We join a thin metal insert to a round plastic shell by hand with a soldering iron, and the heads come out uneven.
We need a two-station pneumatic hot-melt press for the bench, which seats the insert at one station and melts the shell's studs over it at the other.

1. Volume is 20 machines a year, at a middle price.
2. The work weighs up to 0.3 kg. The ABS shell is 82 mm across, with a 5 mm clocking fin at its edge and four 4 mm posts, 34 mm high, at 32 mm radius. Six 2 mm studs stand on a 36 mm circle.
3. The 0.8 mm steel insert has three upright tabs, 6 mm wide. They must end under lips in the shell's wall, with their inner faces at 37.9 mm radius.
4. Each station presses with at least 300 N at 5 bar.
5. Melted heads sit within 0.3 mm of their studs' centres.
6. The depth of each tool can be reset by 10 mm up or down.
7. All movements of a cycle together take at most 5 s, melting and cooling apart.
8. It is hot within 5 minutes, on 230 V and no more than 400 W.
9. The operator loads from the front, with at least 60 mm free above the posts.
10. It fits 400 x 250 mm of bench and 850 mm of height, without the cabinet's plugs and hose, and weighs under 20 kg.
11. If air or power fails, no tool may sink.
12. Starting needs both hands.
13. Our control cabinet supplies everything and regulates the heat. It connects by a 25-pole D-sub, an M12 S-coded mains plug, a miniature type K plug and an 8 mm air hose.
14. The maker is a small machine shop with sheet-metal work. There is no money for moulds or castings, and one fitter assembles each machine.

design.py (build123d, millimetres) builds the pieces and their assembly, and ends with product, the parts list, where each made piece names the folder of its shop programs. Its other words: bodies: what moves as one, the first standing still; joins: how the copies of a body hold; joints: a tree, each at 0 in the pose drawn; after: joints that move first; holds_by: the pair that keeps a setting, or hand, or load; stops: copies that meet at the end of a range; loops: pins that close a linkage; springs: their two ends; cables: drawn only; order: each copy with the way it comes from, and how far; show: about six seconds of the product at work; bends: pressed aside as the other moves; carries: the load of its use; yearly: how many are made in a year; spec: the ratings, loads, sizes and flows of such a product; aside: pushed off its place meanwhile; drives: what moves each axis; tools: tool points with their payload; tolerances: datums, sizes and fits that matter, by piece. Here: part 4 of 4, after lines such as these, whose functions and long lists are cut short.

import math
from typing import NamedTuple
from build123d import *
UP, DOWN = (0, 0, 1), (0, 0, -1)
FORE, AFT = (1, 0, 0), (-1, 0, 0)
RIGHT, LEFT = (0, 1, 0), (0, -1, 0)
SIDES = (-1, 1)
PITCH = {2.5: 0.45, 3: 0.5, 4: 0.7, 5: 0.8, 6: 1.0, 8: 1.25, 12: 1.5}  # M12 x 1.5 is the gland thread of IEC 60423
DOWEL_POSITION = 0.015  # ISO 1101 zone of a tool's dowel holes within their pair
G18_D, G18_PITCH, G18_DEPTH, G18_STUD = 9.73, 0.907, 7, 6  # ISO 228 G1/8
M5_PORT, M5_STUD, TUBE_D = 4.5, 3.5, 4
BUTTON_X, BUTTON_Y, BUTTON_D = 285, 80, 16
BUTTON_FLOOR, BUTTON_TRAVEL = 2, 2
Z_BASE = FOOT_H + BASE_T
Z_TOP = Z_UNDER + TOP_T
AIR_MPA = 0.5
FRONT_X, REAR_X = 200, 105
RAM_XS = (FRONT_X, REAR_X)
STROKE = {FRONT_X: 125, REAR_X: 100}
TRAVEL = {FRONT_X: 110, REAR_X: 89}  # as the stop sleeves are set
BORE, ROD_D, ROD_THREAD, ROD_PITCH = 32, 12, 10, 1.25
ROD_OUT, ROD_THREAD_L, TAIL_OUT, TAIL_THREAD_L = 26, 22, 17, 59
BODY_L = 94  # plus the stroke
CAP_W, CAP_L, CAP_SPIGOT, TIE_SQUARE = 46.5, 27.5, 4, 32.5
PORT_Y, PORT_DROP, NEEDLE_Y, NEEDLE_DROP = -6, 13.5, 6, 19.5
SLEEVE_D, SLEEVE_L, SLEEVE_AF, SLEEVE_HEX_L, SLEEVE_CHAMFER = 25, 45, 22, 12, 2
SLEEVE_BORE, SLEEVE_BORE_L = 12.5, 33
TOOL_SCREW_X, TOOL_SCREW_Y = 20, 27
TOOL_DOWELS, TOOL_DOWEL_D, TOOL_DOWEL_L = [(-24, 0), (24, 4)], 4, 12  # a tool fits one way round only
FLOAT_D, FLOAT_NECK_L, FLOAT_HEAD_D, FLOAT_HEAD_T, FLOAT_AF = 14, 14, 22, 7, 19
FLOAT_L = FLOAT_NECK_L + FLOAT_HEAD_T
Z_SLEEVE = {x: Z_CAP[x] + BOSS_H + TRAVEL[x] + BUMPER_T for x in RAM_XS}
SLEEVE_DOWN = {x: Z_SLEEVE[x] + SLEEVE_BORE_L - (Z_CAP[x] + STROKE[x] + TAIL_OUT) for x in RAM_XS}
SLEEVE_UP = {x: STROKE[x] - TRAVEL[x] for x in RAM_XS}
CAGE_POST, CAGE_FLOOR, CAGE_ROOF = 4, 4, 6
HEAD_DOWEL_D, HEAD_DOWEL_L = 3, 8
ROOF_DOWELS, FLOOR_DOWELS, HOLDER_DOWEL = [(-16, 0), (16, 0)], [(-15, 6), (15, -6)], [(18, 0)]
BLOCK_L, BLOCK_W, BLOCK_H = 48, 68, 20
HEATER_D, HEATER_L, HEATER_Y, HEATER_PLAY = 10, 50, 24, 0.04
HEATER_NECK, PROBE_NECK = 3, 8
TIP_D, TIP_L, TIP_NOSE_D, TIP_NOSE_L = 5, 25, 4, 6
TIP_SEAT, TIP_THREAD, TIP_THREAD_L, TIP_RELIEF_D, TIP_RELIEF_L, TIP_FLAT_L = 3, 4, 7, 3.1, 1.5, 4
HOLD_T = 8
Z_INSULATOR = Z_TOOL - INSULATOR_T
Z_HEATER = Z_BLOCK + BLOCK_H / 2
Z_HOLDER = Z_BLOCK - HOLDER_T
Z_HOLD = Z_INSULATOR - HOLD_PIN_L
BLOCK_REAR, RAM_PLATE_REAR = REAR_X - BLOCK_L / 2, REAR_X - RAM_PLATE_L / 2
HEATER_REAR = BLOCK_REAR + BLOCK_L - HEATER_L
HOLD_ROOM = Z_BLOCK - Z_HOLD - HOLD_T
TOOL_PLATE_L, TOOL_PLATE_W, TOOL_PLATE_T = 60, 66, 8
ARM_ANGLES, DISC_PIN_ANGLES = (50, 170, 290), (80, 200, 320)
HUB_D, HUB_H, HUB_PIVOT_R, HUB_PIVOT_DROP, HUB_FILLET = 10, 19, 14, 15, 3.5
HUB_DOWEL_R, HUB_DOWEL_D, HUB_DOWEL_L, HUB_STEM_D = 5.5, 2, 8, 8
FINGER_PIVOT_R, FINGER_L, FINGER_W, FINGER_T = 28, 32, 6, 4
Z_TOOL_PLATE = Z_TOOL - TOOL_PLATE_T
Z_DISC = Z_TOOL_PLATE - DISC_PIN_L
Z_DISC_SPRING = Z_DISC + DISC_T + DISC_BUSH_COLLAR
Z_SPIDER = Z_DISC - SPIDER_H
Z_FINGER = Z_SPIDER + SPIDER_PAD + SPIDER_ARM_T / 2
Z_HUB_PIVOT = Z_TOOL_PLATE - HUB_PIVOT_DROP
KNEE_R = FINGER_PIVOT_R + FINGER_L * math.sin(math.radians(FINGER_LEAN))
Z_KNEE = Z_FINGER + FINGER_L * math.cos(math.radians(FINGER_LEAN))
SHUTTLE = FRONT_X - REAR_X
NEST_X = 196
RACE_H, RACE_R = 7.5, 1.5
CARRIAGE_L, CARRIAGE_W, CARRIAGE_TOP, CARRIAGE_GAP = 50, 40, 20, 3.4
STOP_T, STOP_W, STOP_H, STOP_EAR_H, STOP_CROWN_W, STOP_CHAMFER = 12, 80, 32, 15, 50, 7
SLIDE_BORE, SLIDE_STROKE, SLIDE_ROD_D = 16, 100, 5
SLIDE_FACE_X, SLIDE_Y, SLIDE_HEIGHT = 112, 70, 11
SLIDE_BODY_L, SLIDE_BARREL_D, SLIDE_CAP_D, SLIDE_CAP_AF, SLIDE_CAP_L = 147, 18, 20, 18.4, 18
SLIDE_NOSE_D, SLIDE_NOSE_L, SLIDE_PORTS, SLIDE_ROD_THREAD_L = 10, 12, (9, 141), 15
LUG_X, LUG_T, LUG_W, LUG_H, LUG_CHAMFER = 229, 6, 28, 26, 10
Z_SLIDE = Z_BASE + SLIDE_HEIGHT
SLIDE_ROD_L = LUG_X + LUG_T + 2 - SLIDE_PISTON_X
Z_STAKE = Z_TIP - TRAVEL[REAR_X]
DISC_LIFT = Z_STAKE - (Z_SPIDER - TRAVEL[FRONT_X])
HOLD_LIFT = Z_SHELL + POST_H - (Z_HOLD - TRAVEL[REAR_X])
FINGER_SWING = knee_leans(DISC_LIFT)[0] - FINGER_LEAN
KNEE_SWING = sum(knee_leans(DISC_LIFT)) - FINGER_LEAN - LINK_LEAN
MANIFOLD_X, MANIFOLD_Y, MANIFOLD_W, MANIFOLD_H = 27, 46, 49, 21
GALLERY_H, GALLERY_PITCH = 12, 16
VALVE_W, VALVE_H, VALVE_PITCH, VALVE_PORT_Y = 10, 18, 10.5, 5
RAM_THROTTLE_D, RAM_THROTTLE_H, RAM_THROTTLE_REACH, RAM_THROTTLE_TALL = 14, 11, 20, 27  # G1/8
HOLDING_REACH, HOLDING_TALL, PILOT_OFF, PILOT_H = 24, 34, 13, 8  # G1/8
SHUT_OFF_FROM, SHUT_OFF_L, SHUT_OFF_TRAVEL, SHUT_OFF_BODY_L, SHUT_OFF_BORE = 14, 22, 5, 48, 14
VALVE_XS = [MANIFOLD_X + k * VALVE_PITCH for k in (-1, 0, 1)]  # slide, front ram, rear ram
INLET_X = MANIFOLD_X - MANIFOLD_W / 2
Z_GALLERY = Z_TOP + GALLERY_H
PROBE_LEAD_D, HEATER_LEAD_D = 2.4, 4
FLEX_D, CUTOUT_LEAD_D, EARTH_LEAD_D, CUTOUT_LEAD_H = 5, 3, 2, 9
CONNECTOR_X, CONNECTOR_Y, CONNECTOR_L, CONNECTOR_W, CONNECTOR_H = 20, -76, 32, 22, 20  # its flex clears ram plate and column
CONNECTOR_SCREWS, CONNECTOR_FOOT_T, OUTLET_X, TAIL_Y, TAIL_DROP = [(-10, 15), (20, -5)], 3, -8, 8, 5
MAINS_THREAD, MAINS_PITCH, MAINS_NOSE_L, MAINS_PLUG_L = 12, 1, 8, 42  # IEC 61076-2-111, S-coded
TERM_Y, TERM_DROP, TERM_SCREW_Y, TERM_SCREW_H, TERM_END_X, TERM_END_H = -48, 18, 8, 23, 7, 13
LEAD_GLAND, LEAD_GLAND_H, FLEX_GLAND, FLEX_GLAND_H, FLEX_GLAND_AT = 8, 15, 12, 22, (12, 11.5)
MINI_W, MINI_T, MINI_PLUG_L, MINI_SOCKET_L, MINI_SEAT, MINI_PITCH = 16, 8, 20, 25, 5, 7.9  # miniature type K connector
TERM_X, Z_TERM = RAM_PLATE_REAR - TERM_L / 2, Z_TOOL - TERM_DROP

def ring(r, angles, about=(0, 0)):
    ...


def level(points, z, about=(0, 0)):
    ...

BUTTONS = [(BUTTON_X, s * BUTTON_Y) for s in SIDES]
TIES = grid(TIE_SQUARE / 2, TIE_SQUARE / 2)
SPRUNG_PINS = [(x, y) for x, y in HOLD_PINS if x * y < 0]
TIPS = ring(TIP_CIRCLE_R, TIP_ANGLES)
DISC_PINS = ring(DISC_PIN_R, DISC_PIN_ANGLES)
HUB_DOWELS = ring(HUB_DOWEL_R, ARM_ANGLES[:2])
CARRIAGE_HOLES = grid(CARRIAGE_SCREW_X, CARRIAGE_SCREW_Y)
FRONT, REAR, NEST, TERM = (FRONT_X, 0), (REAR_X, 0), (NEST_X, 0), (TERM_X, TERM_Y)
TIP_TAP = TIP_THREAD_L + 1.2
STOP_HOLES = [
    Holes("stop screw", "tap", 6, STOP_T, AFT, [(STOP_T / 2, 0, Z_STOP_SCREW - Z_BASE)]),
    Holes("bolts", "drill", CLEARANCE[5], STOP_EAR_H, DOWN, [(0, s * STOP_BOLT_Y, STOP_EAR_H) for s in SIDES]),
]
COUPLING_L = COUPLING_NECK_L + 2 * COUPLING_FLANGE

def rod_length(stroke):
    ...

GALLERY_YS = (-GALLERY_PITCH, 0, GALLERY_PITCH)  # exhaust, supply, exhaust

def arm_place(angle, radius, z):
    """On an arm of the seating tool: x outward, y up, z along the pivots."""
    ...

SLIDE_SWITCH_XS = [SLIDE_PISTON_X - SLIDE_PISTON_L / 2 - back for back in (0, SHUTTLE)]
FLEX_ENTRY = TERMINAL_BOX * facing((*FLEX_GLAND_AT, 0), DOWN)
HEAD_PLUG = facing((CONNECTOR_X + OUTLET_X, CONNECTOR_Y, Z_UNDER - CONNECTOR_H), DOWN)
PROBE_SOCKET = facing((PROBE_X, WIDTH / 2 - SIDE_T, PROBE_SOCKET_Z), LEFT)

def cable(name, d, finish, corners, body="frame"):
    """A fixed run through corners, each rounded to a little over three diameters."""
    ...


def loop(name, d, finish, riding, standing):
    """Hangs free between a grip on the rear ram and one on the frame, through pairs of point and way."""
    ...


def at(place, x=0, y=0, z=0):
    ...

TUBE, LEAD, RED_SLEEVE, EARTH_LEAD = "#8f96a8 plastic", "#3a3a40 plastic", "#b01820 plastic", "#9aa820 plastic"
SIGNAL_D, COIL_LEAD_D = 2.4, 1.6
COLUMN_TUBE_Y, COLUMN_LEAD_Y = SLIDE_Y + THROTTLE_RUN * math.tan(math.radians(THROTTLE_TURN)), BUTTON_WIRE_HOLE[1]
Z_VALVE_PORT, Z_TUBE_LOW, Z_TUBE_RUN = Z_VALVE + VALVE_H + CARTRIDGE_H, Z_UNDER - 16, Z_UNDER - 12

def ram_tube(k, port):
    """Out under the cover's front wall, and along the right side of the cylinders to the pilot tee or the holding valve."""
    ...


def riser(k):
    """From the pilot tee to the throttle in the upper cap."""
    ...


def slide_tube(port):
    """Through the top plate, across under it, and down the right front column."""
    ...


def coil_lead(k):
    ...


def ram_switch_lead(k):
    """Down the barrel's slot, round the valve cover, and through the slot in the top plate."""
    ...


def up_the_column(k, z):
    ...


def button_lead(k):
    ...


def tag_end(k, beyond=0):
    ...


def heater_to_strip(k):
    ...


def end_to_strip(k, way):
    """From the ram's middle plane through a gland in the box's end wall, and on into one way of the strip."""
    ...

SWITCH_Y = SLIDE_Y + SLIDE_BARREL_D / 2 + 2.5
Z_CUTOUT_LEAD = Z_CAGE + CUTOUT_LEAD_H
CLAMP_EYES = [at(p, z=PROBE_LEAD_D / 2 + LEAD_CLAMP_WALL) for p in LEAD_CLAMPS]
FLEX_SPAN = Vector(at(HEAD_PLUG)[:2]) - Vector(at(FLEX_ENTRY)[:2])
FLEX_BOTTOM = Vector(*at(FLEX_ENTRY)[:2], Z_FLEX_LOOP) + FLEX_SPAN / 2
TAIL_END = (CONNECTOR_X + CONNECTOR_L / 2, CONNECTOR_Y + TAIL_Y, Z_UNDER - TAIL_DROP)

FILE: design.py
CABLES = [
    *[cable("slide air tube", TUBE_D, TUBE, slide_tube(port)) for port in (0, 1)],
    *[cable(f"{which} ram air tube", TUBE_D, TUBE, run)
      for k, which in enumerate(("front", "rear")) for run in (ram_tube(k, 0), ram_tube(k, 1), riser(k))],
    *[cable(f"coil lead, {cores} cores", COIL_LEAD_D, LEAD, coil_lead(k)) for k, cores in enumerate((3, 2, 2))],
    *[cable("ram switch lead, 2 cores", SIGNAL_D, LEAD, ram_switch_lead(k)) for k in range(4)],
    cable("slide switch lead, 2 cores", SIGNAL_D, LEAD,
          [(SLIDE_SWITCH_XS[0], SWITCH_Y + 2, Z_SLIDE), (SLIDE_SWITCH_XS[0], COLUMN_LEAD_Y, Z_SLIDE)] + up_the_column(0, Z_SLIDE)),
    cable("slide switch lead, 2 cores", SIGNAL_D, LEAD,
          [(SLIDE_SWITCH_XS[1] + 8, SWITCH_Y, Z_SLIDE), (4, SWITCH_Y, Z_SLIDE), (14, SWITCH_Y + 2, Z_SLIDE + 7),
           (26, COLUMN_LEAD_Y, Z_SLIDE + 5), (45, COLUMN_LEAD_Y, Z_BASE + 5)] + up_the_column(1, Z_BASE + 5)),
    *[cable("button lead, 3 cores", SIGNAL_D, LEAD, button_lead(k)) for k in (0, 1)],
    # The heaters' leads, the cut-out's and the earth wires ride whole on the rear ram
    cable("right heater lead, 2 cores", HEATER_LEAD_D, RED_SLEEVE,
          [(HEATER_REAR - HEATER_NECK, HEATER_Y, Z_HEATER), (52, HEATER_Y, Z_HEATER), (33, 25, 236), (18, 26, 256), (-4, 12, 276)]
          + heater_to_strip(1), "rear ram"),
    cable("left heater lead, 2 cores", HEATER_LEAD_D, RED_SLEEVE,
          [(HEATER_REAR - HEATER_NECK, -HEATER_Y, Z_HEATER), (52, -HEATER_Y, Z_HEATER), (33, -22, 236), (16, -22, 256), (-4, -30, 265)]
          + heater_to_strip(0), "rear ram"),
    cable("cut-out lead, 2 cores", CUTOUT_LEAD_D, RED_SLEEVE,
          [(REAR_X, 0, Z_CUTOUT_LEAD), (TERM_X - TERM_END_X, 0, Z_CUTOUT_LEAD)] + end_to_strip(2, 1), "rear ram"),
    cable("ram earth wire", EARTH_LEAD_D, EARTH_LEAD, [tag_end(3), tag_end(3, 7)] + end_to_strip(3, 2), "rear ram"),
    cable("block earth wire, nickel, glass-fibre insulated, 450 C", EARTH_LEAD_D, EARTH_LEAD,
          [tag_end(0), tag_end(0, 6), tag_end(2, 8), tag_end(2)], "rear ram"),
    cable("frame earth wire", EARTH_LEAD_D, EARTH_LEAD, [tag_end(1), tag_end(1, 4), Vector(TAIL_END) + (4, 0, 0), Vector(TAIL_END) - (4, 0, 0)]),
    # In the terminal box each lead's cores part for their ways of the strip
    loop("head flex, 3 cores, for cable chains", FLEX_D, LEAD,
         [(at(FLEX_ENTRY, z=-8), DOWN), (at(FLEX_ENTRY, z=FLEX_GLAND_H), DOWN)],
         [(FLEX_BOTTOM, FLEX_SPAN), (at(HEAD_PLUG, z=MAINS_PLUG_L), UP)]),
    loop("thermocouple lead, type K pair, stranded", PROBE_LEAD_D, "#b4b4b4 plastic",
         [((BLOCK_REAR - PROBE_NECK, 0, Z_HEATER), AFT), (CLAMP_EYES[0], AFT), ((15, 3, Z_HEATER), AFT), ((-34, 15, 198), (-2, 1, -4))],
         [((-20, 65, 140), (2, 3, 0)), (CLAMP_EYES[1], UP), (at(PROBE_SOCKET, y=-MINI_SOCKET_L / 2 - MINI_PLUG_L, z=MINI_T / 2), UP)]),
]


# ================================================================ product
def some(name, *numbers):
    return [f"{name}-{n}" for n in numbers]


def copies(name, last, first=1):
    return some(name, *range(first, last + 1))


def share(name, each, k):
    """The copies that belong to the k-th of several like units."""
    return copies(name, each * (k + 1), each * k + 1)


def thread(male, d, pitch, start, way, length):
    return {"male": male, "d": d, "pitch": pitch, "from": list(start), "to": list(Vector(start) + Vector(way) * length)}


def made(folder, material, finish, **more):
    return {"folder": folder, "material": material, "finish": finish, **more}


def bought(name, material, finish, grams=None, **more):
    return {"bought": name, "material": material, "finish": finish, **({"grams": grams} if grams else {}), **more}


def dowel_pairs(seat, *pairs):
    """Drawing notes for pairs of dowel holes, each (places, z) and reamed in one set-up; seat is a point on the datum face."""
    return {"general": "ISO 2768-mK", "datums": [list(p) for p in (seat, *level(*pairs[0]))],
            "features": [{"at": list(p), "size": "H7", "position": DOWEL_POSITION} for pair in pairs for p in level(*pair)]}


def put(names, way=None, travel=40):
    names = [names] if isinstance(names, str) else names
    return {"put": names, "from": list(way), "travel": travel} if way else {"put": names}


def outward(angle):
    return (*ring(1, [angle])[0], 0)


def pivot(angle, radius, z):
    return {"at": list(arm_place(angle, radius, z).position), "axis": list(outward(angle + 90))}


def cylinder_case(k):
    return [("Front barrel-1", "Rear barrel-1")[k], *share("Tie bolt", 8, k),
            *[c for name in ("Cylinder cap", "Cushion needle", "Rod bush", "Rod seal", "Cushion seal", "Cap O-ring") for c in share(name, 2, k)]]


def cylinder_rod(k):
    return [("Front piston rod-1", "Rear piston rod-1")[k], *share("Piston seal", 2, k),
            *[f"{name}-{k + 1}" for name in ("Piston", "Wear ring", "Piston magnet")]]


def ram(k):
    return [*cylinder_rod(k), *share("Guide rod", 2, k), *share("Guide rod screw", 2, k), *share("Tool dowel", 2, k),
            *[f"{name}-{k + 1}" for name in ("Ram plate", "Floating bush", "Shim", "Circlip", "Rod nut")]]


def depth_joints(n, which, x):
    """The stop sleeve on the tail rod's thread, and the nut that locks it."""
    screw = {"type": "screw", "on": f"{which} ram", "at": [x, 0, Z_SLEEVE[x] + SLEEVE_L], "axis": UP, "pitch": ROD_PITCH,
             "holds_by": [f"Sleeve lock nut-{n}", f"Stop sleeve-{n}"]}
    thread_above = TAIL_THREAD_L - SLEEVE_DOWN[x] - (SLEEVE_L - SLEEVE_BORE_L)
    down, up, off = (360 * mm / ROD_PITCH for mm in (SLEEVE_DOWN[x], SLEEVE_UP[x], thread_above + 1))
    return [{"name": f"{which} lock nut", "moves": f"{which} lock nut", "range": [0, off], "comes_out": True, **screw},
            {"name": f"{which} depth", "moves": f"{which} sleeve", "range": [-down, up], "after": {f"{which} lock nut": up}, **screw}]


def coupled_plate(n):
    return [{"group": f"ram plate {n}", "steps": [put(f"Ram plate-{n}"), put(f"Floating bush-{n}", UP), put(f"Shim-{n}", DOWN),
                                                  put(f"Circlip-{n}", DOWN), put(share("Tool dowel", 2, n - 1), DOWN)]},
            put(f"@ram plate {n}", UP)]


def pinned(n, angle):
    return [put(f"Pivot pin-{n}", outward(angle - 90), 12), put(f"E-clip-{n}", outward(angle), 10)]


ORIGIN = (0, 0, 0)
ALUMINIUM, STEEL, FREE_STEEL, STAINLESS, BRASS = "aluminium 6061-T6", "steel C45", "free-cutting steel 11SMnPb30", "stainless steel 303", "brass C360"
GREY, GREEN, BROWN = "#a9adc4 anodised", "#62c462 paint", "#d09a64 plastic"
RAM_CYLINDER = "ISO 15552 air cylinder, bore 32, through rod, cushioned, 10 bar (stroke 125 front, 100 rear)"
SLIDE_CYLINDER = "round air cylinder, bore 16, stroke 100, magnetic piston, 7 bar"
GUIDEWAY = "miniature linear guide size 20, rail 225 with two ball carriages"
VALVE_BANK = "valve bank on a G1/8 manifold: two 5/2 and one 5/3 exhaust-centre solenoid valves, 24 V 0.4 W, 4 mm push-in ports"
SHUT_OFF = "3/2 hand slide valve G1/8"
LINED_CLIP = "rubber-lined P-clip DIN 3016-1 18 x 9"
BUTTON = "push button switch 16 mm, green, momentary, changeover, 24 V 1 A"
G18_MALE, M5_MALE = thread(True, G18_D, G18_PITCH, ORIGIN, DOWN, G18_STUD), thread(True, 5, PITCH[5], ORIGIN, DOWN, M5_STUD)
ROD_THREADS = {x: [thread(True, ROD_THREAD, ROD_PITCH, ORIGIN, DOWN, ROD_THREAD_L),
                   thread(True, ROD_THREAD, ROD_PITCH, (0, 0, rod_length(STROKE[x])), UP, TAIL_THREAD_L)] for x in RAM_XS}
RAM_FORCE = round(AIR_MPA * math.pi * (BORE**2 - ROD_D**2) / 4)
SLIDE_FORCE = round(AIR_MPA * math.pi * (SLIDE_BORE**2 - SLIDE_ROD_D**2) / 4)
ARMS = list(enumerate(ARM_ANGLES, 1))
STATIONS = [(1, "front", FRONT_X), (2, "rear", REAR_X)]

# Screws on the rams and the slide go in with threadlocker, those of the hot head with its 300 C grade; earth screws go in dry.
STANDARD_PARTS = {
    "Foot screw": "ISO4762 M6x25", "Sill screw": "ISO4762 M5x20", "Cylinder screw": "ISO4762 M6x20", "Guide rod screw": "ISO4762 M6x16",
    "Insulator screw": "ISO4762 M5x25", "Stop block screw": "ISO4762 M5x25", "Tool plate screw": "ISO4762 M5x20", "Rail screw": "ISO4762 M5x12",
    "Tip holder screw": "ISO4762 M4x16", "Lug screw": "ISO4762 M4x16", "Flange screw": "ISO4762 M4x12", "Hub screw": "ISO4762 M4x10",
    "Cage roof screw": "ISO7380 M4x12", "Terminal box screw": "ISO7380 M4x12", "Cage floor screw": "ISO4762 M4x10", "Carriage screw": "ISO4762 M4x8",
    "Manifold screw": "ISO4762 M3x30", "Bracket screw": "ISO4762 M3x16", "Spider screw": "ISO4762 M3x12", "Pin top screw": "ISO4762 M3x10",
    "Key block screw": "ISO4762 M3x12", "Board screw": "ISO4762 M3x12", "Connector screw": "ISO4762 M3x10",
    "Terminal strip screw": "ISO4762 M2.5x20", "Socket screw": "ISO4762 M3x12", "Stay screw": "ISO4762 M3x10", "Lid screw": "ISO7380 M3x6",
    "Lintel screw": "ISO7380 M6x30", "Guard screw": "ISO7380 M4x10", "Cover screw": "ISO7380 M3x6", "Pin end screw": "ISO7380 M3x6",
    "Earth screw": "ISO7380 M4x8", "Barrel clip screw": "ISO7380 M4x8", "Lead clamp screw": "ISO7380 M3x6",
    "Side guard screw": "ISO7380 M4x10", "Nest screw": "ISO10642 M5x30", "Stop screw": "ISO4026 M6x30", "Heater set screw": "ISO4026 M4x5",
    "Sleeve lock nut": "ISO4035 M10x1.25", "Rod nut": "ISO4035 M10x1.25", "Nose nut": "ISO4035 M10x1", "Stop lock nut": "ISO4035 M6",
    "Lug nut": "ISO4035 M5", "Insulator nut": "ISO4032 M5", "Insulator washer": "ISO7089 M5", "E-clip": "DIN6799 2.3",
    "Frame dowel": "ISO2338 5x16", "Nest dowel": "ISO2338 4x22", "Hub dowel": "ISO2338 2x8",
    "Tool dowel": "ISO2338 4x12", "Rail pin": "ISO2338 4x10", "Head dowel": "ISO2338 3x8",
}

product = {
    "name": "Two-station pneumatic hot-melt press",
    "yearly": 20,
    "pieces": {
        "Base plate": made("base_plate", ALUMINIUM, GREY),
        "Side plate": made("side_plate", ALUMINIUM, GREY),
        "Top plate": made("top_plate", ALUMINIUM, GREY),
        "Guard": made("guard", "steel DC01", "#c2c266 paint"),
        "Side guard": made("side_guard", "aluminium 5052-H32", GREY),
        "Valve cover": made("valve_cover", "steel DC01", "#cc6060 paint"),
        "Ram plate": made("ram_plate", ALUMINIUM, GREY),
        "Guide rod": made("guide_rod", "hardened shaft steel", "chrome"),
        "Floating bush": made("floating_bush", FREE_STEEL, "blackened steel",
                              threads=[thread(False, ROD_THREAD, ROD_PITCH, (0, 0, FLOAT_HEAD_T), DOWN, FLOAT_L)]),
        "Stop sleeve": made("stop_sleeve", FREE_STEEL, "zinc steel",
                            threads=[thread(False, ROD_THREAD, ROD_PITCH, (0, 0, SLEEVE_L), DOWN, SLEEVE_L - SLEEVE_BORE_L)]),
        "Bumper": made("bumper", "acetal (POM)", "#b4b8cc plastic"),
        "Insulator": made("insulator", "phenolic laminate", BROWN),
        "Heat cage": made("heat_cage", "stainless steel 304", GREEN),  # the green is fired enamel
        "Heater block": made("heater_block", BRASS, "brass"),
        "Tip holder": made("tip_holder", "copper", "copper", threads=[thread(False, TIP_THREAD, PITCH[TIP_THREAD], p, UP, TIP_TAP) for p in level(TIPS, TIP_SEAT)]),
        "Staking tip": made("staking_tip", "alloy steel 42CrMo4", "#d49ad0 paint",  # pre-hardened; the colour is a PTFE release coat
                            threads=[thread(True, TIP_THREAD, PITCH[TIP_THREAD], (0, 0, TIP_L + TIP_RELIEF_L), UP, TIP_THREAD_L - TIP_RELIEF_L)]),
        "Terminal box": made("terminal_box", ALUMINIUM, "aluminium"),  # bare, so that its lid is earthed with it
        "Terminal lid": made("terminal_lid", "aluminium 5052-H32", "aluminium"),
        "Lead stay": made("lead_stay", "stainless steel 304", "stainless steel"),
        "Hold-down plate": made("hold_down_plate", ALUMINIUM, "#e6e4e0 anodised"),
        "Hold-down pin": made("hold_down_pin", STAINLESS, "stainless steel"),
        "Hold-down spring": made("hold_down_spring", "spring steel", "#8c2020 paint"),
        "Tool plate": made("tool_plate", STEEL, "zinc steel"),
        "Link hub": made("link_hub", STEEL, "blackened steel"),
        "Disc": made("disc", ALUMINIUM, "#ece8b4 anodised"),
        "Spider": made("spider", "aluminium 7075-T6", "#20c0c0 anodised"),
        "Finger": made("finger", "alloy steel 42CrMo4", GREEN),  # pre-hardened, and the green is a PTFE coat
        "Link": made("link", "stainless steel 304", "stainless steel"),
        "Pivot pin": made("pivot_pin", "alloy steel 42CrMo4", "blackened steel"),
        "Disc pin": made("disc_pin", STAINLESS, "stainless steel"),
        "Disc bush": made("disc_bush", "phosphor bronze", "bronze"),
        "Disc spring": made("disc_spring", "spring steel", "blackened steel"),
        "Carrier": made("carrier", ALUMINIUM, GREY),
        "Nest spacer": made("nest_spacer", "phenolic laminate", BROWN),
        "Nest": made("nest", "phenolic laminate", BROWN),
        "Key block": made("key_block", "acetal (POM)", "white plastic"),
        "Stop block": made("stop_block", "mild steel S235", GREEN, threads=[thread(False, 6, PITCH[6], STOP_HOLES[0].mouths[0], AFT, STOP_T)]),
        "Cylinder bracket": made("cylinder_bracket", "mild steel S235", "zinc steel"),
        "Drive lug": made("drive_lug", ALUMINIUM, "#d49ad0 anodised"),
        "Rod coupling": made("rod_coupling", FREE_STEEL, "zinc steel", threads=[thread(False, SLIDE_ROD_D, PITCH[5], ORIGIN, UP, COUPLING_L)]),
        "Junction board": made("junction_board", "FR4", "green plastic"),

        **{name: bought(RAM_CYLINDER, "aluminium 6063-T6", "#8c90a6 anodised", threads=[
            thread(False, 5, PITCH[5], p, way, 16) for z, way in ((0, UP), (BODY_L + STROKE[x] - 2 * CAP_L, DOWN)) for p in level(TIES, z)])
           for name, x in (("Front barrel", FRONT_X), ("Rear barrel", REAR_X))},
        "Cylinder cap": bought(RAM_CYLINDER, "aluminium A380", GREY, threads=[
            thread(False, G18_D, G18_PITCH, (CAP_W / 2, PORT_Y, -PORT_DROP), AFT, G18_DEPTH),
            thread(False, 3, PITCH[3], (CAP_W / 2 - 5, NEEDLE_Y, -NEEDLE_DROP), AFT, 7)]),
        "Tie bolt": bought(RAM_CYLINDER, STEEL, "zinc steel", threads=[thread(False, 6, PITCH[6], (0, 0, -3), DOWN, 12), thread(True, 5, PITCH[5], (0, 0, -40), UP, 14)]),
        "Cushion needle": bought(RAM_CYLINDER, BRASS, "blackened steel", threads=[thread(True, 3, PITCH[3], (0, 0, -5), DOWN, 5)]),
        "Rod bush": bought(RAM_CYLINDER, "sintered bronze", "bronze"),
        **{name: bought(RAM_CYLINDER, "rubber NBR", "black rubber") for name in ("Rod seal", "Cushion seal", "Cap O-ring", "Piston seal")},
        "Front piston rod": bought(RAM_CYLINDER, STEEL, "zinc steel", threads=ROD_THREADS[FRONT_X]),
        "Rear piston rod": bought(RAM_CYLINDER, STEEL, "zinc steel", threads=ROD_THREADS[REAR_X]),
        "Piston": bought(RAM_CYLINDER, ALUMINIUM, "aluminium"),
        "Wear ring": bought(RAM_CYLINDER, "acetal (POM)", "white plastic"),
        "Piston magnet": bought(RAM_CYLINDER, "ferrite", "dark grey plastic", 5),
        "Ball bushing": bought("flanged linear ball bushing LMF16UU", "bearing steel 100Cr6", "zinc steel", 125),
        "Rail": bought(GUIDEWAY, "bearing steel 100Cr6", "zinc steel"),
        "Carriage": bought(GUIDEWAY, "bearing steel 100Cr6", "blackened steel", 110,
                           threads=[thread(False, 4, PITCH[4], p, DOWN, 6) for p in level(CARRIAGE_HOLES, CARRIAGE_TOP)]),
        "Slide cylinder": bought(SLIDE_CYLINDER, "stainless steel 304", GREY, 70, threads=[
            thread(True, SLIDE_NOSE_D, 1, ORIGIN, UP, SLIDE_NOSE_L),
            *[thread(False, 5, PITCH[5], (SLIDE_CAP_AF / 2, 0, -z), AFT, M5_PORT) for z in SLIDE_PORTS]]),
        "Slide piston rod": bought(SLIDE_CYLINDER, "stainless steel 304", "stainless steel", 28,
                                   threads=[thread(True, 5, PITCH[5], (0, 0, SLIDE_ROD_L), DOWN, SLIDE_ROD_THREAD_L)]),
        "Manifold": bought(VALVE_BANK, "aluminium 6063-T6", "aluminium", threads=[
            thread(False, G18_D, G18_PITCH, (s * MANIFOLD_W / 2, y, GALLERY_H), (-s, 0, 0), G18_DEPTH) for s in SIDES for y in GALLERY_YS]),
        **{name: bought(VALVE_BANK, "aluminium A380", "light grey paint", grams) for name, grams in (("Solenoid valve", 45), ("Slide valve", 55))},
        **{name: bought(VALVE_BANK, ALUMINIUM, "aluminium") for name in ("Valve spool", "Slide valve spool")},
        "Throttle": bought("one-way throttle, meter-in, swivel elbow M5 for 4 mm tube", BRASS, "nickel", 9, threads=[M5_MALE]),
        "Ram throttle": bought("one-way throttle, meter-out, swivel elbow G1/8 for 4 mm tube", BRASS, "nickel", 22, threads=[G18_MALE]),
        "Holding valve": bought("pilot-operated check valve with meter-out throttle, G1/8 for 4 mm tube, pilot port M5", BRASS, "nickel", 32,
                                threads=[G18_MALE, thread(False, 5, PITCH[5], (PILOT_H, -PILOT_OFF, RAM_THROTTLE_H), AFT, M5_PORT)]),
        "Pilot tee": bought("push-in swivel run tee M5 for 4 mm tube", BRASS, "nickel", 6, threads=[M5_MALE]),
        "Silencer": bought("sintered exhaust silencer G1/8", "sintered bronze", "brass", threads=[G18_MALE]),
        "Blanking plug": bought("blanking screw G1/8", BRASS, "nickel", threads=[G18_MALE]),
        "Shut-off body": bought(SHUT_OFF, BRASS, "zinc steel", threads=[G18_MALE, thread(False, G18_D, G18_PITCH, (0, 0, SHUT_OFF_BODY_L), DOWN, G18_DEPTH)]),
        "Shut-off sleeve": bought(SHUT_OFF, ALUMINIUM, "#20c0c0 anodised"),
        "Shut-off O-ring": bought(SHUT_OFF, "rubber NBR", "black rubber"),
        "Gallery plug": bought("socket screw plug DIN 906 G1/8", BRASS, "nickel", threads=[G18_MALE]),
        "Inlet fitting": bought("push-in fitting G1/8 for 8 mm tube", BRASS, "zinc steel", threads=[G18_MALE]),
        "Foot": bought("polyurethane machine foot 30 x 30, counterbored for M6", "TPU", "#e4e010 plastic"),
        "Start button": bought(BUTTON, "PA6", "dark grey plastic", 8, threads=[thread(True, BUTTON_D, 1, ORIGIN, DOWN, 22)]),
        "Button cap": bought(BUTTON, "PC", "#10b020 plastic", 1),
        "Button nut": bought("panel nut M16x1", BRASS, "nickel", threads=[thread(False, BUTTON_D, 1, ORIGIN, UP, 3)]),
        "Ram reed switch": bought("reed switch 24 V for a 4 mm round slot, with clamp screw and two-core lead", "PA6", "black plastic", 3),
        "Slide reed switch": bought("reed switch 24 V with band clip for bore 16 and two-core lead", "PA6", "#a9adc4 plastic",
                                    flexible=True),  # only its steel band bends
        "Cartridge heater": bought("cartridge heater 10 x 50, 230 V 200 W, swaged-in flexing leads", "stainless steel 304", "stainless steel", 20),
        "Thermocouple": bought("screw-in thermocouple type K, M6", "stainless steel 304", "stainless steel", threads=[thread(True, 6, PITCH[6], ORIGIN, DOWN, 8)]),
        "Thermal cut-out": bought("ceramic thermal cut-out 280 C, 250 V 10 A, M4 stud, potted lead", "ceramic", "white paint", 6,
                                  threads=[thread(True, 4, PITCH[4], ORIGIN, DOWN, 6)]),
        "Power connector": bought("surface-mounted mains connector, M12 S-coded inlet and outlet, 2 poles and earth, 250 V 12 A, with earth tail",
                                  "PA6-GF30 V0", "dark grey plastic", 35,
                                  threads=[thread(False, MAINS_THREAD, MAINS_PITCH, (OUTLET_X, 0, -CONNECTOR_H), UP, MAINS_NOSE_L + 1)]),
        "Head plug": bought("M12 S-coded plug, 2 poles and earth, 250 V 12 A, moulded on its flex", "PA6-GF30 V0", "dark grey plastic", 20,
                            threads=[thread(True, MAINS_THREAD, MAINS_PITCH, ORIGIN, DOWN, MAINS_NOSE_L)]),
        "Terminal strip": bought("screw terminal strip, 4 ways, 1.5 mm2, 450 V", "PA6-GF30 V0", "white plastic", 9),
        "Lead gland": bought("cable gland M8 x 1.25 for 2 to 4.5 mm", BRASS, "nickel", 6, threads=[thread(True, LEAD_GLAND, PITCH[LEAD_GLAND], ORIGIN, DOWN, 6)]),
        "Flex gland": bought("cable gland M12 x 1.5 for 3 to 6.5 mm", BRASS, "nickel", 13, threads=[thread(True, FLEX_GLAND, PITCH[FLEX_GLAND], ORIGIN, DOWN, 8)]),
        "Thermocouple plug": bought("miniature thermocouple plug, type K", "PA6-GF30", "#4a7a50 plastic"),
        "Thermocouple socket": bought("miniature thermocouple coupler, type K", "PA6-GF30", "#4a7a50 plastic"),
        "Control connector": bought("D-sub DB-25 pin connector, right-angled, for boards", "PA6-GF30 V0", "dark grey plastic", 16),
        # The plugs lock by friction in sockets that come with the board
        "Two-pole plug": bought("JST PHR-2 plug with crimp contacts", "PA6", "white plastic"),
        "Three-pole plug": bought("JST PHR-3 plug with crimp contacts", "PA6", "white plastic"),
        "Earth tag": bought("ring terminal M4 for earth wire", "copper", "nickel"),
        "Earth washer": bought("serrated washer DIN 6798 A4.3", "spring steel", "zinc steel"),  # its teeth cut through the anodising
        "Board spacer": bought("spacer 6 x 3.2 x 4", "PA6", "white plastic"),
        "Cable clip": bought("self-adhesive cable clip 13 mm", "PA6", "#a9adc4 plastic"),
        "Lead clip": bought("self-adhesive cable clip 6 mm", "PA6", "#a9adc4 plastic"),
        "Lead clamp": bought("P-clip for 2.4 mm cable", "PA6", "#a9adc4 plastic"),
        "Barrel clip": bought(LINED_CLIP, "stainless steel 304", "zinc steel", flexible=True),
        "Barrel clip liner": bought(LINED_CLIP, "rubber EPDM", "black rubber"),
        "Edge trim": bought("edge trim for 1 mm sheet", "rubber EPDM", "black rubber"),
        "Shim": bought("shim washer DIN 988 14 x 20 x 1", "spring steel", "blackened steel"),
        "Circlip": bought("circlip DIN 471 14 x 1", "spring steel", "blackened steel", flexible=True),
        "Pin washer": bought("large washer ISO 7093 M3", "stainless steel 304", "stainless steel"),
        "Cage roof washer": bought("large washer ISO 7093 M4", "stainless steel 304", "stainless steel"),
        "Shell": bought("the customer's moulded shell", "ABS", "#b8bdd2 plastic", prop=True),
        "Shell insert": bought("the customer's moulded shell", "stainless steel 304", "stainless steel", prop=True, flexible=True),
        **{name: {"bought": size} for name, size in STANDARD_PARTS.items()},
    },

    "bodies": {
        "frame": ["Base plate-1"],
        "nest": ["Carrier-1", "Nest spacer-1", "Nest-1", "Key block-1", "Shell-1", "Shell insert-1", "Drive lug-1", "Slide piston rod-1", *copies("Carriage", 2),
                 *copies("Carriage screw", 8), *copies("Nest dowel", 2), *copies("Nest screw", 4), *copies("Key block screw", 2),
                 *copies("Lug screw", 2), "Rod coupling-1", "Lug nut-1"],
        # Each ram plate floats 0.5 sideways on its piston rod, and the lug 0.75 on its own
        "front ram": [*ram(0), "Tool plate-1", "Link hub-1", "Hub screw-1", "Disc spring-1", *copies("Hub dowel", 2), *copies("Tool plate screw", 4),
                      *[c for name in ("Disc pin", "Pin top screw", "Pin washer", "Pin end screw", "Pivot pin", "E-clip") for c in copies(name, 3)]],
        "disc": ["Disc-1", "Disc bush-1", "Spider-1", *copies("Spider screw", 3), *copies("Pivot pin", 9, 7), *copies("E-clip", 9, 7)],
        **{f"finger {n}": [f"Finger-{n}"] for n, _ in ARMS},
        **{f"links {n}": [*share("Link", 2, n - 1), f"Pivot pin-{n + 3}", f"E-clip-{n + 3}"] for n, _ in ARMS},
        "rear ram": [*ram(1), "Insulator-1", "Heat cage-1", "Heater block-1", "Thermocouple-1", "Thermal cut-out-1", "Tip holder-1",
                     *some("Earth washer", 1, 3, 4, 5), *some("Earth tag", 1, 3, 4), *some("Earth screw", 1, 3), "Lead clamp-1", "Lead clamp screw-1",
                     "Terminal box-1", "Terminal lid-1", "Terminal strip-1", "Terminal strip screw-1", "Flex gland-1", "Lead stay-1",
                     *copies("Staking tip", 6), *copies("Head dowel", 5), *copies("Insulator nut", 4), *copies("Lead gland", 4),
                     *[c for name in ("Insulator washer", "Insulator screw", "Cage roof washer", "Cage roof screw", "Hold-down pin") for c in copies(name, 4)],
                     *[c for name in ("Terminal box screw", "Lid screw", "Stay screw") for c in copies(name, 2)],
                     *[c for name in ("Cage floor screw", "Cartridge heater", "Heater set screw", "Tip holder screw", "Hold-down spring") for c in copies(name, 2)],
                     *[c for name in ("Pin top screw", "Pin washer", "Pin end screw") for c in copies(name, 7, 4)]],
        "hold-down": ["Hold-down plate-1"],
        **{f"{which} sleeve": [f"Stop sleeve-{n}", f"Bumper-{n}"] for n, which, _ in STATIONS},
        **{f"{which} lock nut": [f"Sleeve lock nut-{n}"] for n, which, _ in STATIONS},
        "shut-off": ["Shut-off sleeve-1", *copies("Shut-off O-ring", 2)],
        "left button": ["Button cap-1"],
        "right button": ["Button cap-2"],
    },
    "joins": [
        # The dowels are m6 in H7, a light drive fit only, and each stands over a floor or step in its hole
        *[[f"Frame dowel-{n}", f"Side plate-{(n - 1) // 2 % 2 + 1}", "press"] for n in range(1, 9)],
        *[[f"Nest dowel-{n}", "Carrier-1", "press"] for n in (1, 2)],
        *[[f"Rail pin-{n}", "Base plate-1", "press"] for n in (1, 2)],
        *[[pin, f"Ram plate-{k + 1}", "press"] for k in (0, 1) for pin in share("Tool dowel", 2, k)],
        *[[f"Head dowel-{n}", "Heater block-1" if n < 4 else "Heat cage-1", "press"] for n in range(1, 6)],
        *[[pin, "Link hub-1", "press"] for pin in copies("Hub dowel", 2)],
        *[[f"Bumper-{n}", f"Stop sleeve-{n}", "press"] for n in (1, 2)],
        *[[f"Circlip-{n}", f"Floating bush-{n}", "snap"] for n in (1, 2)],
        ["Disc bush-1", "Disc-1", "glue"],  # retaining compound
        # Each ram switch is jammed in its slot by a grub screw of its own
        *[[switch, cylinder_case(k)[0], "clamp"] for k in (0, 1) for switch in share("Ram reed switch", 2, k)],
        *[[band, "Slide cylinder-1", "clamp"] for band in (*copies("Slide reed switch", 2), "Barrel clip liner-1")],
        *[[clip, "Side plate-2", "glue"] for clip in copies("Cable clip", 2)],
        *[[clip, "Top plate-1", "glue"] for clip in copies("Cable clip", 4, 3)],
        ["Lead clip-1", "Base plate-1", "glue"],
        ["Edge trim-1", "Valve cover-1", "glue"],
        ["Control connector-1", "Junction board-1", "solder"],
        ["Shell-1", "Nest-1", "rests"],
    ],
    "tolerances": {
        "Ram plate": dowel_pairs((0, TOOL_SCREW_Y, 0), (TOOL_DOWELS, TOOL_DOWEL_L / 4)),
        "Tool plate": dowel_pairs((0, TOOL_SCREW_Y, TOOL_PLATE_T), (TOOL_DOWELS, TOOL_PLATE_T / 2), (HUB_DOWELS, TOOL_PLATE_T / 2)),
        "Link hub": dowel_pairs((*ring(HUB_DOWEL_R, ARM_ANGLES)[2], HUB_H), (HUB_DOWELS, HUB_H - HUB_DOWEL_L / 4)),
        "Heat cage": dowel_pairs((FLOOR_DOWELS[0][0], 0, 0), (FLOOR_DOWELS, CAGE_FLOOR / 2)),
        "Heater block": dowel_pairs((FLOOR_DOWELS[0][0], 0, BLOCK_H), (FLOOR_DOWELS, BLOCK_H - HEAD_DOWEL_L / 4)),
    },
    "joints": [
        # The rams run as far as their sleeves are set for this work; the depth joints open them to the cylinders' whole strokes.
        # The work pushes disc and hold-down back during the last part of a stroke
        {"name": "nest slide", "type": "slide", "on": "frame", "moves": "nest", "at": [NEST_X, 0, Z_BASE + RACE_H], "axis": AFT, "range": [0, SHUTTLE]},
        {"name": "front ram", "type": "slide", "on": "frame", "moves": "front ram", "at": [FRONT_X, 0, Z_TOP], "axis": DOWN, "range": [0, TRAVEL[FRONT_X]],
         "after": {"disc": DISC_LIFT}},
        {"name": "rear ram", "type": "slide", "on": "frame", "moves": "rear ram", "at": [REAR_X, 0, Z_TOP], "axis": DOWN, "range": [0, TRAVEL[REAR_X]],
         "after": {"nest slide": SHUTTLE, "hold-down": HOLD_LIFT}},
        *[joint for station in STATIONS for joint in depth_joints(*station)],
        {"name": "hold-down", "type": "slide", "on": "rear ram", "moves": "hold-down", "at": [REAR_X, 0, Z_HOLD], "axis": UP, "range": [0, HOLD_ROOM],
         "holds_by": "load"},
        {"name": "disc", "type": "slide", "on": "front ram", "moves": "disc", "at": [FRONT_X, 0, Z_DISC], "axis": UP, "range": [0, DISC_LIFT],
         "holds_by": "load"},
        *[{"name": f"finger {n}", "type": "hinge", "on": "disc", "moves": f"finger {n}", **pivot(a, FINGER_PIVOT_R, Z_FINGER),
           "range": [0, FINGER_SWING]} for n, a in ARMS],
        *[{"name": f"knee {n}", "type": "hinge", "on": f"finger {n}", "moves": f"links {n}", **pivot(a, KNEE_R, Z_KNEE),
           "range": [-KNEE_SWING, 0]} for n, a in ARMS],
        {"name": "shut-off", "type": "slide", "on": "frame", "moves": "shut-off", "at": [INLET_X - SHUT_OFF_FROM, MANIFOLD_Y, Z_GALLERY], "axis": AFT,
         "range": [0, SHUT_OFF_TRAVEL], "holds_by": ["Shut-off O-ring-1", "Shut-off body-1"]},
        # A button keeps no setting: the spring inside the bought switch holds its cap up
        *[{"name": name, "type": "slide", "on": "frame", "moves": name, "at": [x, y, Z_BASE], "axis": DOWN, "range": [0, BUTTON_TRAVEL],
           "holds_by": [f"Button cap-{n}", f"Start button-{n}"]} for n, name, (x, y) in zip((1, 2), ("left button", "right button"), BUTTONS)],
    ],
    "loops": [{"between": [f"links {n}", "front ram"], **pivot(a, HUB_PIVOT_R, Z_HUB_PIVOT)} for n, a in ARMS],
    "stops": [
        {"joint": "disc", "at": 0, "between": ["Disc-1", "Pin washer-1"]},
        {"joint": "disc", "at": DISC_LIFT, "between": ["Disc-1", "Link hub-1"]},
        {"joint": "hold-down", "at": 0, "between": ["Hold-down plate-1", "Pin washer-4"]},
        {"joint": "hold-down", "at": HOLD_ROOM, "between": ["Hold-down plate-1", "Heater block-1"]},
        # The two stop screws are set once, under each tool, and locked
        {"joint": "nest slide", "at": 0, "between": ["Carrier-1", "Stop screw-1"]},
        {"joint": "nest slide", "at": SHUTTLE, "between": ["Carrier-1", "Stop screw-2"]},
        {"joint": "front ram", "at": 0, "between": ["Piston-1", "Cylinder cap-2"]},
        {"joint": "front ram", "at": TRAVEL[FRONT_X], "between": ["Bumper-1", "Cylinder cap-2"]},
        {"joint": "rear ram", "at": 0, "between": ["Piston-2", "Cylinder cap-4"]},
        {"joint": "rear ram", "at": TRAVEL[REAR_X], "between": ["Bumper-2", "Cylinder cap-4"]},
    ],
    "bends": [["Shell insert-1", f"Finger-{n}"] for n, _ in ARMS],
    "springs": [
        *[{"copy": "Disc spring-1", "from": ["disc", [x, y, z]], "to": ["front ram", [x, y, Z_TOOL_PLATE]]}
          for x, y, z in level(DISC_PINS[:1], Z_DISC_SPRING, FRONT)],
        *[{"copy": f"Hold-down spring-{n}", "from": ["hold-down", [x, y, z]], "to": ["rear ram", [x, y, Z_INSULATOR]]}
          for n, (x, y, z) in enumerate(level(SPRUNG_PINS, Z_HOLD + HOLD_T, REAR), 1)],
    ],
    "drives": [  # rated at 5 bar, peak at 6 bar; a ram's brake is its holding valve
        {"joint": "nest slide", "by": ["Slide cylinder-1", "Slide piston rod-1"], "rated": SLIDE_FORCE, "peak": 1.2 * SLIDE_FORCE, "speed": 200},
        {"joint": "front ram", "by": ["Front barrel-1", "Piston-1"], "rated": RAM_FORCE, "peak": 1.2 * RAM_FORCE, "speed": 150, "brake": True},
        {"joint": "rear ram", "by": ["Rear barrel-1", "Piston-2"], "rated": RAM_FORCE, "peak": 1.2 * RAM_FORCE, "speed": 150, "brake": True},
    ],
    "tools": [{"on": "Nest-1", "at": [FRONT_X, 0, Z_STAKE], "payload_kg": 0.3}],
    # Supplies, all from the control cabinet. Its stop button drops a safety relay that cuts the heaters, both sides of every coil, and
    # the monitored dump valve of its air service unit; a power cut does the same. The slide valve then centres and vents both sides of
    # its cylinder, so the nest stops and can be pushed by hand, and each holding valve shuts the air in under its ram, so none sinks.
    # When air comes back the rams rise and the slide stays vented: the controller drives it only while both rams report up.
    #   Air, 5 bar, from the service unit (dump valve, soft start, and a pressure switch that cuts the heaters): inlet fitting, shut-off,
    #     manifold, two silencers. Each valve has two 4 mm tubes: the slide's to two throttles; a ram's to the holding valve in its lower
    #     port, and by the pilot tee, which opens that valve, to the throttle in its upper port.
    #   230 V, 1.8 A, from a 30 mA RCD, a 3.15 A fuse and a solid-state relay: power connector, head plug, flex (3 x 0.5 mm2), terminal
    #     strip; there the live core goes by the cut-out to two 200 W heaters in parallel (red sleeves). Earth wires go from the connector
    #     to the top plate, and from the strip by the rear ram plate to the block. The heaters go off if that ram stays down for 10 s.
    #   Thermocouple: grey lead, plug and socket, to the temperature controller.
    #   24 V, 0.2 A: D-sub J1 of the junction board. Outputs: four coils of 17 mA on J2 to J4, each with a freewheel diode; their returns
    #     are switched too. Inputs, fed through F1: four ram switches on J5 to J8 and two slide switches on J9 and J10. Each start button
    #     (J11, J12) has its own common, make and break line to the two-hand relay, which switches both sides of the rams' coils.
    # The rear and the loading place are open to the hot head, and the buttons are 160 apart: the press needs a guarded place to run in.
    "cables": CABLES,
    "order": [
        put("Base plate-1"),
        put(copies("Foot", 4), DOWN), put(copies("Foot screw", 4), DOWN, 50),
        put(copies("Rail pin", 2), UP), put(["Rail-1", *copies("Carriage", 2)], UP), put(copies("Rail screw", 2), UP),
        {**put(copies("Rail screw", 4, 3), UP), "aside": {c: [-SHUTTLE, 0, 0] for c in copies("Carriage", 2)}},
        put("Carrier-1", UP), put(copies("Carriage screw", 8), UP),
        put(copies("Stop block", 2), UP), put(copies("Stop block screw", 4), UP),
        *[put(f"{name}-{n}", way) for n, way in ((1, FORE), (2, AFT)) for name in ("Stop screw", "Stop lock nut")],
        put("Cylinder bracket-1", UP), put(copies("Bracket screw", 2), DOWN),
        put(["Slide cylinder-1", "Slide piston rod-1"], AFT, 250), put("Nose nut-1", FORE, 190), put("Lug nut-1", FORE, 80),
        put("Rod coupling-1", FORE, 80), put("Drive lug-1", UP), put(copies("Lug screw", 2), RIGHT, 70),
        put(copies("Throttle", 2), UP), put(copies("Slide reed switch", 2), RIGHT, 60),
        put(["Barrel clip-1", "Barrel clip liner-1"], RIGHT, 60), put("Barrel clip screw-1", UP),
        *[put([f"Start button-{n}", f"Button cap-{n}"], UP) for n in (1, 2)], put(copies("Button nut", 2), DOWN),
        put(copies("Nest dowel", 2), UP), put("Nest spacer-1", UP), put("Nest-1", UP), put(copies("Nest screw", 4), UP),
        put("Key block-1", UP), put(copies("Key block screw", 2), UP),
        *[step for n in (1, 2) for step in (
            {"group": f"side {n}", "steps": [put(f"Side plate-{n}"), put(share("Frame dowel", 2, n - 1), DOWN), put(share("Frame dowel", 2, n + 1), UP)]},
            put(f"@side {n}", UP, 90))],
        put(copies("Sill screw", 6), DOWN),
        {"group": "top", "steps": [
            put("Top plate-1"),
            *[put(cylinder_case(k) + cylinder_rod(k), UP, 60) for k in (0, 1)], put(copies("Cylinder screw", 8), DOWN, 70),
            put(copies("Ram throttle", 2), FORE, 8), put(copies("Holding valve", 2), FORE, 8), put(copies("Pilot tee", 2), UP, 10),
            put(copies("Ram reed switch", 4), UP, 180),
            {"group": "board", "steps": [put("Junction board-1"), put("Control connector-1", DOWN)]},
            put(copies("Board spacer", 4), DOWN), put("@board", DOWN), put(copies("Board screw", 4), DOWN),
            put("Power connector-1", DOWN), put(copies("Connector screw", 2), DOWN),
            put("Earth washer-2", DOWN), put("Earth tag-2", DOWN), put("Earth screw-2", DOWN), put(copies("Cable clip", 4, 3), DOWN)]},
        put("@top", UP, 60),
        *[{"put": share("Lintel screw", 3, k), "path": [[0, 0, -40], [0, 30 * s, 0]]} for k, s in enumerate(SIDES)],
        {"group": "seating tool", "steps": [
            put("Link hub-1"), put(copies("Hub dowel", 2), UP), put("Tool plate-1", UP), put("Hub screw-1", UP),
            put(copies("Disc pin", 3), DOWN), put(copies("Pin top screw", 3), UP), put("Disc spring-1", DOWN, 70),
            {"group": "disc", "steps": [put("Disc-1"), put("Disc bush-1", UP), put("Spider-1", DOWN), put(copies("Spider screw", 3), UP)]},
            put("@disc", DOWN),
            put(copies("Pin washer", 3), DOWN), put(copies("Pin end screw", 3), DOWN),
            *[step for n, a in ARMS for step in (put(f"Finger-{n}", outward(a)), *pinned(n + 6, a),
                                                 put(share("Link", 2, n - 1), outward(a)), *pinned(n, a), *pinned(n + 3, a))],
            *coupled_plate(1), put(copies("Tool plate screw", 4), UP)]},
        {"group": "hot head", "steps": [
            put("Heater block-1"), put("Head dowel-1", DOWN), put(copies("Head dowel", 3, 2), UP),
            put("Tip holder-1", DOWN), put(copies("Tip holder screw", 2), DOWN), put(copies("Staking tip", 6), DOWN),
            put(copies("Cartridge heater", 2), AFT, 60), put("Heater set screw-1", LEFT), put("Heater set screw-2", RIGHT),
            put("Thermocouple-1", AFT), put("Earth washer-1", AFT), put("Earth tag-1", AFT), put("Earth screw-1", AFT), put("Thermal cut-out-1", UP),
            put("Heat cage-1", UP), put(copies("Cage floor screw", 2), UP), put(copies("Head dowel", 5, 4), UP),
            {"group": "insulator", "steps": [put("Insulator-1"), put(copies("Insulator nut", 4), DOWN)]},
            put("@insulator", UP), put(copies("Cage roof washer", 4), UP), put(copies("Cage roof screw", 4), UP),
            put(copies("Hold-down pin", 4), DOWN, 90), put(copies("Pin top screw", 7, 4), UP), put(copies("Hold-down spring", 2), DOWN, 90),
            put("Hold-down plate-1", DOWN), put(copies("Pin washer", 7, 4), DOWN), put(copies("Pin end screw", 7, 4), DOWN),
            *coupled_plate(2), put(copies("Insulator washer", 4), UP), put(copies("Insulator screw", 4), UP),
            *[put(name, AFT) for name in ("Earth washer-3", "Earth tag-3", "Earth tag-4", "Earth screw-3")],
            {"group": "stay", "steps": [put("Lead stay-1"), put("Lead clamp-1", LEFT), put("Lead clamp screw-1", LEFT)]},
            put("@stay", AFT), put(copies("Stay screw", 2), AFT), put("Terminal box-1", AFT),
            *[{"put": names, "path": [[-16, 0, 0], [0, 0, 30]]} for names in (copies("Earth washer", 5, 4), copies("Terminal box screw", 2))],
            put("Terminal strip-1", UP), put("Terminal strip screw-1", UP), put("Flex gland-1", DOWN, 10),
            put(copies("Lead gland", 2), AFT, 10), put(copies("Lead gland", 4, 3), RIGHT, 8),  # then the head is wired, on the bench
            put("Terminal lid-1", UP), put(copies("Lid screw", 2), UP)]},
        put(copies("Rod nut", 2), DOWN),
        # Each floating bush is then run up its rod by its flats, and the nut is locked down on it.
        {"put": ["@hot head"], "path": [[0, 0, -25], [-170, 0, 0]]},
        {"put": ["@seating tool"], "path": [[0, 0, -25], [150, 0, 0]]},
        # The flanges are screwed down last, with the rods in and the rams up.
        put(copies("Ball bushing", 4), UP), put(copies("Guide rod", 4), UP, 100), put(copies("Guide rod screw", 4), DOWN),
        put(copies("Flange screw", 16), UP, 60),
        put(["Manifold-1", "Slide valve-1", "Slide valve spool-1", *copies("Solenoid valve", 2), *copies("Valve spool", 2)], UP),
        put(copies("Manifold screw", 2), UP, 60),
        put([*copies("Silencer", 2), "Blanking plug-1"], FORE, 8), put(copies("Gallery plug", 2), AFT),
        put(["Shut-off body-1", "Shut-off sleeve-1", *copies("Shut-off O-ring", 2)], AFT), put("Inlet fitting-1", AFT),
        *[step for n in (1, 2) for step in (
            {"group": f"sleeve {n}", "steps": [put(f"Stop sleeve-{n}"), put(f"Bumper-{n}", DOWN)]}, put(f"@sleeve {n}", UP, 90))],
        put(copies("Sleeve lock nut", 2), UP),
        put([*copies("Two-pole plug", 6), "Three-pole plug-1"], AFT, 10), put(copies("Two-pole plug", 8, 7) + copies("Three-pole plug", 3, 2), FORE, 10),
        put("Head plug-1", DOWN, 15), put("Thermocouple socket-1", LEFT), put("Socket screw-1", LEFT), put("Thermocouple plug-1", DOWN, 15),
        put("Lead clamp-2", LEFT), put("Lead clamp screw-2", LEFT),
        put(copies("Cable clip", 2), LEFT, 10), put("Lead clip-1", DOWN, 20),  # then tubes and leads are laid in
        {"group": "cover", "steps": [put("Valve cover-1"), put("Edge trim-1", DOWN)]},
        put("@cover", UP, 70), put(copies("Cover screw", 4), UP, 70),
        put("Guard-1", FORE, 120), put(copies("Guard screw", 2), LEFT), put(copies("Guard screw", 4, 3), RIGHT),
        *[step for k, way in enumerate((LEFT, RIGHT)) for step in (put(f"Side guard-{k + 1}", way), put(share("Side guard screw", 4, k), way))],
        {"put": ["Shell-1", "Shell insert-1"], "path": [[0, 0, 35], [150, 0, 0]]},
    ],
    "show": [
        {"move": {"left button": BUTTON_TRAVEL, "right button": BUTTON_TRAVEL}, "seconds": 0.3},
        {"move": {"front ram": TRAVEL[FRONT_X] - DISC_LIFT}, "seconds": 0.8},
        {"move": {"front ram": TRAVEL[FRONT_X], "disc": DISC_LIFT}, "seconds": 0.4},
        {"move": {"front ram": TRAVEL[FRONT_X] - DISC_LIFT, "disc": 0}, "seconds": 0.3},
        {"move": {"front ram": 0}, "seconds": 0.7},
        {"move": {"nest slide": SHUTTLE}, "seconds": 0.7},
        {"move": {"rear ram": TRAVEL[REAR_X] - HOLD_LIFT}, "seconds": 0.8},
        {"move": {"rear ram": TRAVEL[REAR_X], "hold-down": HOLD_LIFT}, "seconds": 0.7},
        {"move": {"rear ram": TRAVEL[REAR_X] - HOLD_LIFT, "hold-down": 0}, "seconds": 0.2},
        {"move": {"rear ram": 0}, "seconds": 0.7},
        {"move": {"nest slide": 0, "left button": 0, "right button": 0}, "seconds": 0.7},
    ],
    "carries": [{"on": ["Nest-1"], "newtons": RAM_FORCE}],
    "spec": {
        "grams": 15500,
        "size": [359, 227, 747],
        "volts": 230,
        "watts": 400,
        "hot": {"Cartridge heater-1": 235, "Cartridge heater-2": 235},
        "loads": [{"on": "Spider-1", "newtons": RAM_FORCE, "way": UP, "at": [FRONT_X, 0, Z_SPIDER]},
                  {"on": "Tip holder-1", "newtons": RAM_FORCE, "way": UP, "at": [REAR_X, 0, Z_HOLDER]},
                  {"on": "Drive lug-1", "newtons": SLIDE_FORCE, "way": AFT, "at": [LUG_X + LUG_T, SLIDE_Y, Z_SLIDE]}],
        "flows": [{"of": "air", "bar": 10 * AIR_MPA, "in": [INLET_X - SHUT_OFF_BODY_L - 10, MANIFOLD_Y, Z_GALLERY],
                   "out": [x, MANIFOLD_Y + VALVE_PORT_Y, Z_VALVE_PORT - 2], "open": {"shut-off": 0}, "shut": {"shut-off": SHUT_OFF_TRAVEL}, "bore": 1.2}
                  for x in VALVE_XS[1:]],
    },
}
